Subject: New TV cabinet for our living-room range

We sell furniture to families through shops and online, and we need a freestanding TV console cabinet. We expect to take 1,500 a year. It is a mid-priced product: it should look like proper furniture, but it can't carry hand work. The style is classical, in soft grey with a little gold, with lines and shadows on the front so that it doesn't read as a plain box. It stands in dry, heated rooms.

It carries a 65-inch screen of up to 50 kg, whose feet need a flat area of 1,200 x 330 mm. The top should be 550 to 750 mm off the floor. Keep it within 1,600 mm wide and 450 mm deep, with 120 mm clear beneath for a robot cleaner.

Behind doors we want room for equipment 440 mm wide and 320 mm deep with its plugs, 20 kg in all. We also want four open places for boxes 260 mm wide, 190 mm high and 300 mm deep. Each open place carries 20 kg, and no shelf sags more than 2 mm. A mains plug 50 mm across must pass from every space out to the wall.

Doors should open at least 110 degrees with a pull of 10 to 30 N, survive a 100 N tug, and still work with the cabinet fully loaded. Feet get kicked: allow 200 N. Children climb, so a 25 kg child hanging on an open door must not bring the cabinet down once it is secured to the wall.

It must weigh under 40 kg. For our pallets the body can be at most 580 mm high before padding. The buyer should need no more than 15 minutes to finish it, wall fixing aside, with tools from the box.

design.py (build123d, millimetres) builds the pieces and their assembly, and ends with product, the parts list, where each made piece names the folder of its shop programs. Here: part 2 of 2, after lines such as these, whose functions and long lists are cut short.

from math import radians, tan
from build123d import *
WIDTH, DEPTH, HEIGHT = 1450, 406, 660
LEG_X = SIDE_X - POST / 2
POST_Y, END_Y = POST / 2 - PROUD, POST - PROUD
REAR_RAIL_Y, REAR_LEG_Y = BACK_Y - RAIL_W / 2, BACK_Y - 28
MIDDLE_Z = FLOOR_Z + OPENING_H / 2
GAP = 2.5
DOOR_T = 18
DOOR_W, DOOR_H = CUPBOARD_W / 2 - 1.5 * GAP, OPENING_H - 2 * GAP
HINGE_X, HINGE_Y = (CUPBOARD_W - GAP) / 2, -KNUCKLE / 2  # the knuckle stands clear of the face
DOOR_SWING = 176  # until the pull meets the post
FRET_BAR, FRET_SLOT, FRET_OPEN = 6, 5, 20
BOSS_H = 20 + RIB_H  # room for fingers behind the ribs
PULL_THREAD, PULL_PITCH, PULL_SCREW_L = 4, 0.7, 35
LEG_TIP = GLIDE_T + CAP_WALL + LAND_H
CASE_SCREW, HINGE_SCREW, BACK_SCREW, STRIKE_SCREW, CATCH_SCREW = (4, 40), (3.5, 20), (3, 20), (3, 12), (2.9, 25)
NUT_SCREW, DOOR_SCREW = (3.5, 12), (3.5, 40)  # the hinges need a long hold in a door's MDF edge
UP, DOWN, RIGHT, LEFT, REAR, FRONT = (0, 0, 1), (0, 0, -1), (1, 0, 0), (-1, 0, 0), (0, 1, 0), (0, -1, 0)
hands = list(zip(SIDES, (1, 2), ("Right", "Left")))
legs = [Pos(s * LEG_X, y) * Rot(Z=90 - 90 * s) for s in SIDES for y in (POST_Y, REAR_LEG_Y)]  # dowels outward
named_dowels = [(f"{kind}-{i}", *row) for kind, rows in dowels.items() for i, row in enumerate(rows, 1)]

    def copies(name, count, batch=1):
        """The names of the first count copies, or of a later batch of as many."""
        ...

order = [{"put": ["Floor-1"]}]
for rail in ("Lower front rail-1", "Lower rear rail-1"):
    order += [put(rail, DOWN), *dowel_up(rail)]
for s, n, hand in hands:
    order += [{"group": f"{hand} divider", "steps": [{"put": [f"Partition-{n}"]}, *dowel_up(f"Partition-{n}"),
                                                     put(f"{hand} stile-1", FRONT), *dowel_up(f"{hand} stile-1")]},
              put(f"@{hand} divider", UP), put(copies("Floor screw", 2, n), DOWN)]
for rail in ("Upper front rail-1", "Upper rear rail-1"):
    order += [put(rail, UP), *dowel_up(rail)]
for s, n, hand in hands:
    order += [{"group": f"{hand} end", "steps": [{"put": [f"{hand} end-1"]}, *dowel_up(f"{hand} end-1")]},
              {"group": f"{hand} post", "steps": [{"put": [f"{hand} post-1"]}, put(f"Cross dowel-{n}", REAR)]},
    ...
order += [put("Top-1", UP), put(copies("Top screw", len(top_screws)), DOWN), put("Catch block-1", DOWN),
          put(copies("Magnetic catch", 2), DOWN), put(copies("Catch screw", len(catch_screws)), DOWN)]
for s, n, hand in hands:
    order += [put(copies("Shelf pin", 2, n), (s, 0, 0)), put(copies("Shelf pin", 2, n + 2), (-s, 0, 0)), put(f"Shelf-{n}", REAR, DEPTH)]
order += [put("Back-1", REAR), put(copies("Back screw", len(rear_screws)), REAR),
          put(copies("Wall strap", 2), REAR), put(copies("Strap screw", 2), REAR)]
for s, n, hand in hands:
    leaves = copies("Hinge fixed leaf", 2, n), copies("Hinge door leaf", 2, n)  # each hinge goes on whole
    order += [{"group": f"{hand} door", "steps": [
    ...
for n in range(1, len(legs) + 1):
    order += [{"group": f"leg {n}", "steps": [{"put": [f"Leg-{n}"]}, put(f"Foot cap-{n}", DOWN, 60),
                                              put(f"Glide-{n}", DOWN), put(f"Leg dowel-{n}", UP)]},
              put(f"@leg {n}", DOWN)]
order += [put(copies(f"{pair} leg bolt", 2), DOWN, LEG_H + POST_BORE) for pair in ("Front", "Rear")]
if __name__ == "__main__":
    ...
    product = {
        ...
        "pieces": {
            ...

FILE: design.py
            **{f"{name} screw": {"bought": "WOOD {}x{}".format(*size)} for name, size in {
                "Top": CASE_SCREW, "Floor": CASE_SCREW, "Back": BACK_SCREW, "Strap": CASE_SCREW, "Nut": NUT_SCREW,
                "Stile": HINGE_SCREW, "Door": DOOR_SCREW, "Strike": STRIKE_SCREW}.items()},
            "Catch screw": {"bought": "TAPPING {}x{}".format(*CATCH_SCREW)},
            "Pull screw": {"bought": f"ISO7045 M{PULL_THREAD}x{PULL_SCREW_L}"},
        },
        "bodies": {"case": ["Floor-1"], **{
            f"{hand.lower()} door": [f"{hand} door-1", f"Pull-{n}", f"Strike-{n}", *copies("Pull screw", 2, n), *copies("Strike screw", 2, n),
                                     *copies("Hinge door leaf", 2, n), *copies("Door screw", 6, n)] for _, n, hand in hands}},
        "joins": [
            *[[name, piece, "glue"] for name, holder, face, _, _ in named_dowels for piece in (holder, face)],
            *[[holder, face, "glue"] for holder, face in dict.fromkeys(row[1:3] for row in named_dowels)],
            *[["Floor-1", f"{rail} rail-1", "glue"] for rail in ("Lower front", "Lower rear", "Right side", "Left side")],
            *[[piece, "Upper front rail-1", "glue"] for piece in ("Top-1", "Catch block-1")],
            ["Top-1", "Upper rear rail-1", "glue"],
            *[["Lower rear rail-1", f"{hand} {piece}-1", "glue"] for _, _, hand in hands for piece in ("side rail", "end")],
            *[[f"Cross dowel-{n}", f"{hand} post-1", "glue"] for _, n, hand in hands],  # it stays in line while its leg is off
            *[[f"{piece}-{n}", f"{on}-{n}", "glue"] for n in range(1, len(legs) + 1)
              for piece, on in (("Leg dowel", "Leg"), ("Foot cap", "Leg"), ("Glide", "Foot cap"))],
            # the shelf pins are pushed in by hand; the shelf's edge keeps their collars home
            *[[f"Shelf-{n}", pin, "rests"] for _, n, _ in hands for k in (n, n + 2) for pin in copies("Shelf pin", 2, k)],
        ],
        "joints": [{"name": f"{hand.lower()} door", "type": "hinge", "on": "case", "moves": f"{hand.lower()} door",
                    "at": [s * HINGE_X, HINGE_Y, MIDDLE_Z], "axis": [0, 0, s], "range": [0, DOOR_SWING],
                    # the magnet holds a door only when it is shut; open, it rests on its plumb pins
                    "holds_by": [f"Magnetic catch-{n}", f"Strike-{n}"]} for s, n, hand in hands],
        "stops": [{"joint": f"{hand.lower()} door", "at": at, "between": pair} for _, n, hand in hands for at, pair in (
            (0, [f"Strike-{n}", f"Magnetic catch-{n}"]), (DOOR_SWING, [f"Pull-{n}", f"{hand} post-1"]))],
        "order": order,
        "show": [{"move": {"right door": 110}, "seconds": 1.5}, {"move": {"left door": 110}, "seconds": 1.5},
                 {"move": {"right door": 0}, "seconds": 1.5}, {"move": {"left door": 0}, "seconds": 1.5}],
        # 50 kg on the top, and 20 kg on each shelf and on each of the three floors
        "carries": [{"on": [copy], "newtons": newtons} for copy, newtons in (("Top-1", 490), ("Shelf-1", 196), ("Shelf-2", 196), ("Floor-1", 588))],
        "spec": {"size": [WIDTH, DEPTH, HEIGHT], "grams": 35000, "loads": [
            {"on": "Pull-1", "newtons": 100, "way": FRONT, "at": [FRET_OPEN + 2, -BOSS_H, MIDDLE_Z]},  # a finger behind the middle bar
            {"on": "Right door-1", "newtons": 100, "way": DOWN, "at": [GAP, DOOR_T / 2, MIDDLE_Z + DOOR_H / 2]},  # a hand leaning on a door
            *[{"on": f"Leg-{n}", "newtons": 200, "way": LEFT, "at": [LEG_X, y, LEG_TIP]} for n, y in enumerate((POST_Y, REAR_LEG_Y), 1)]]},  # a knock
    }
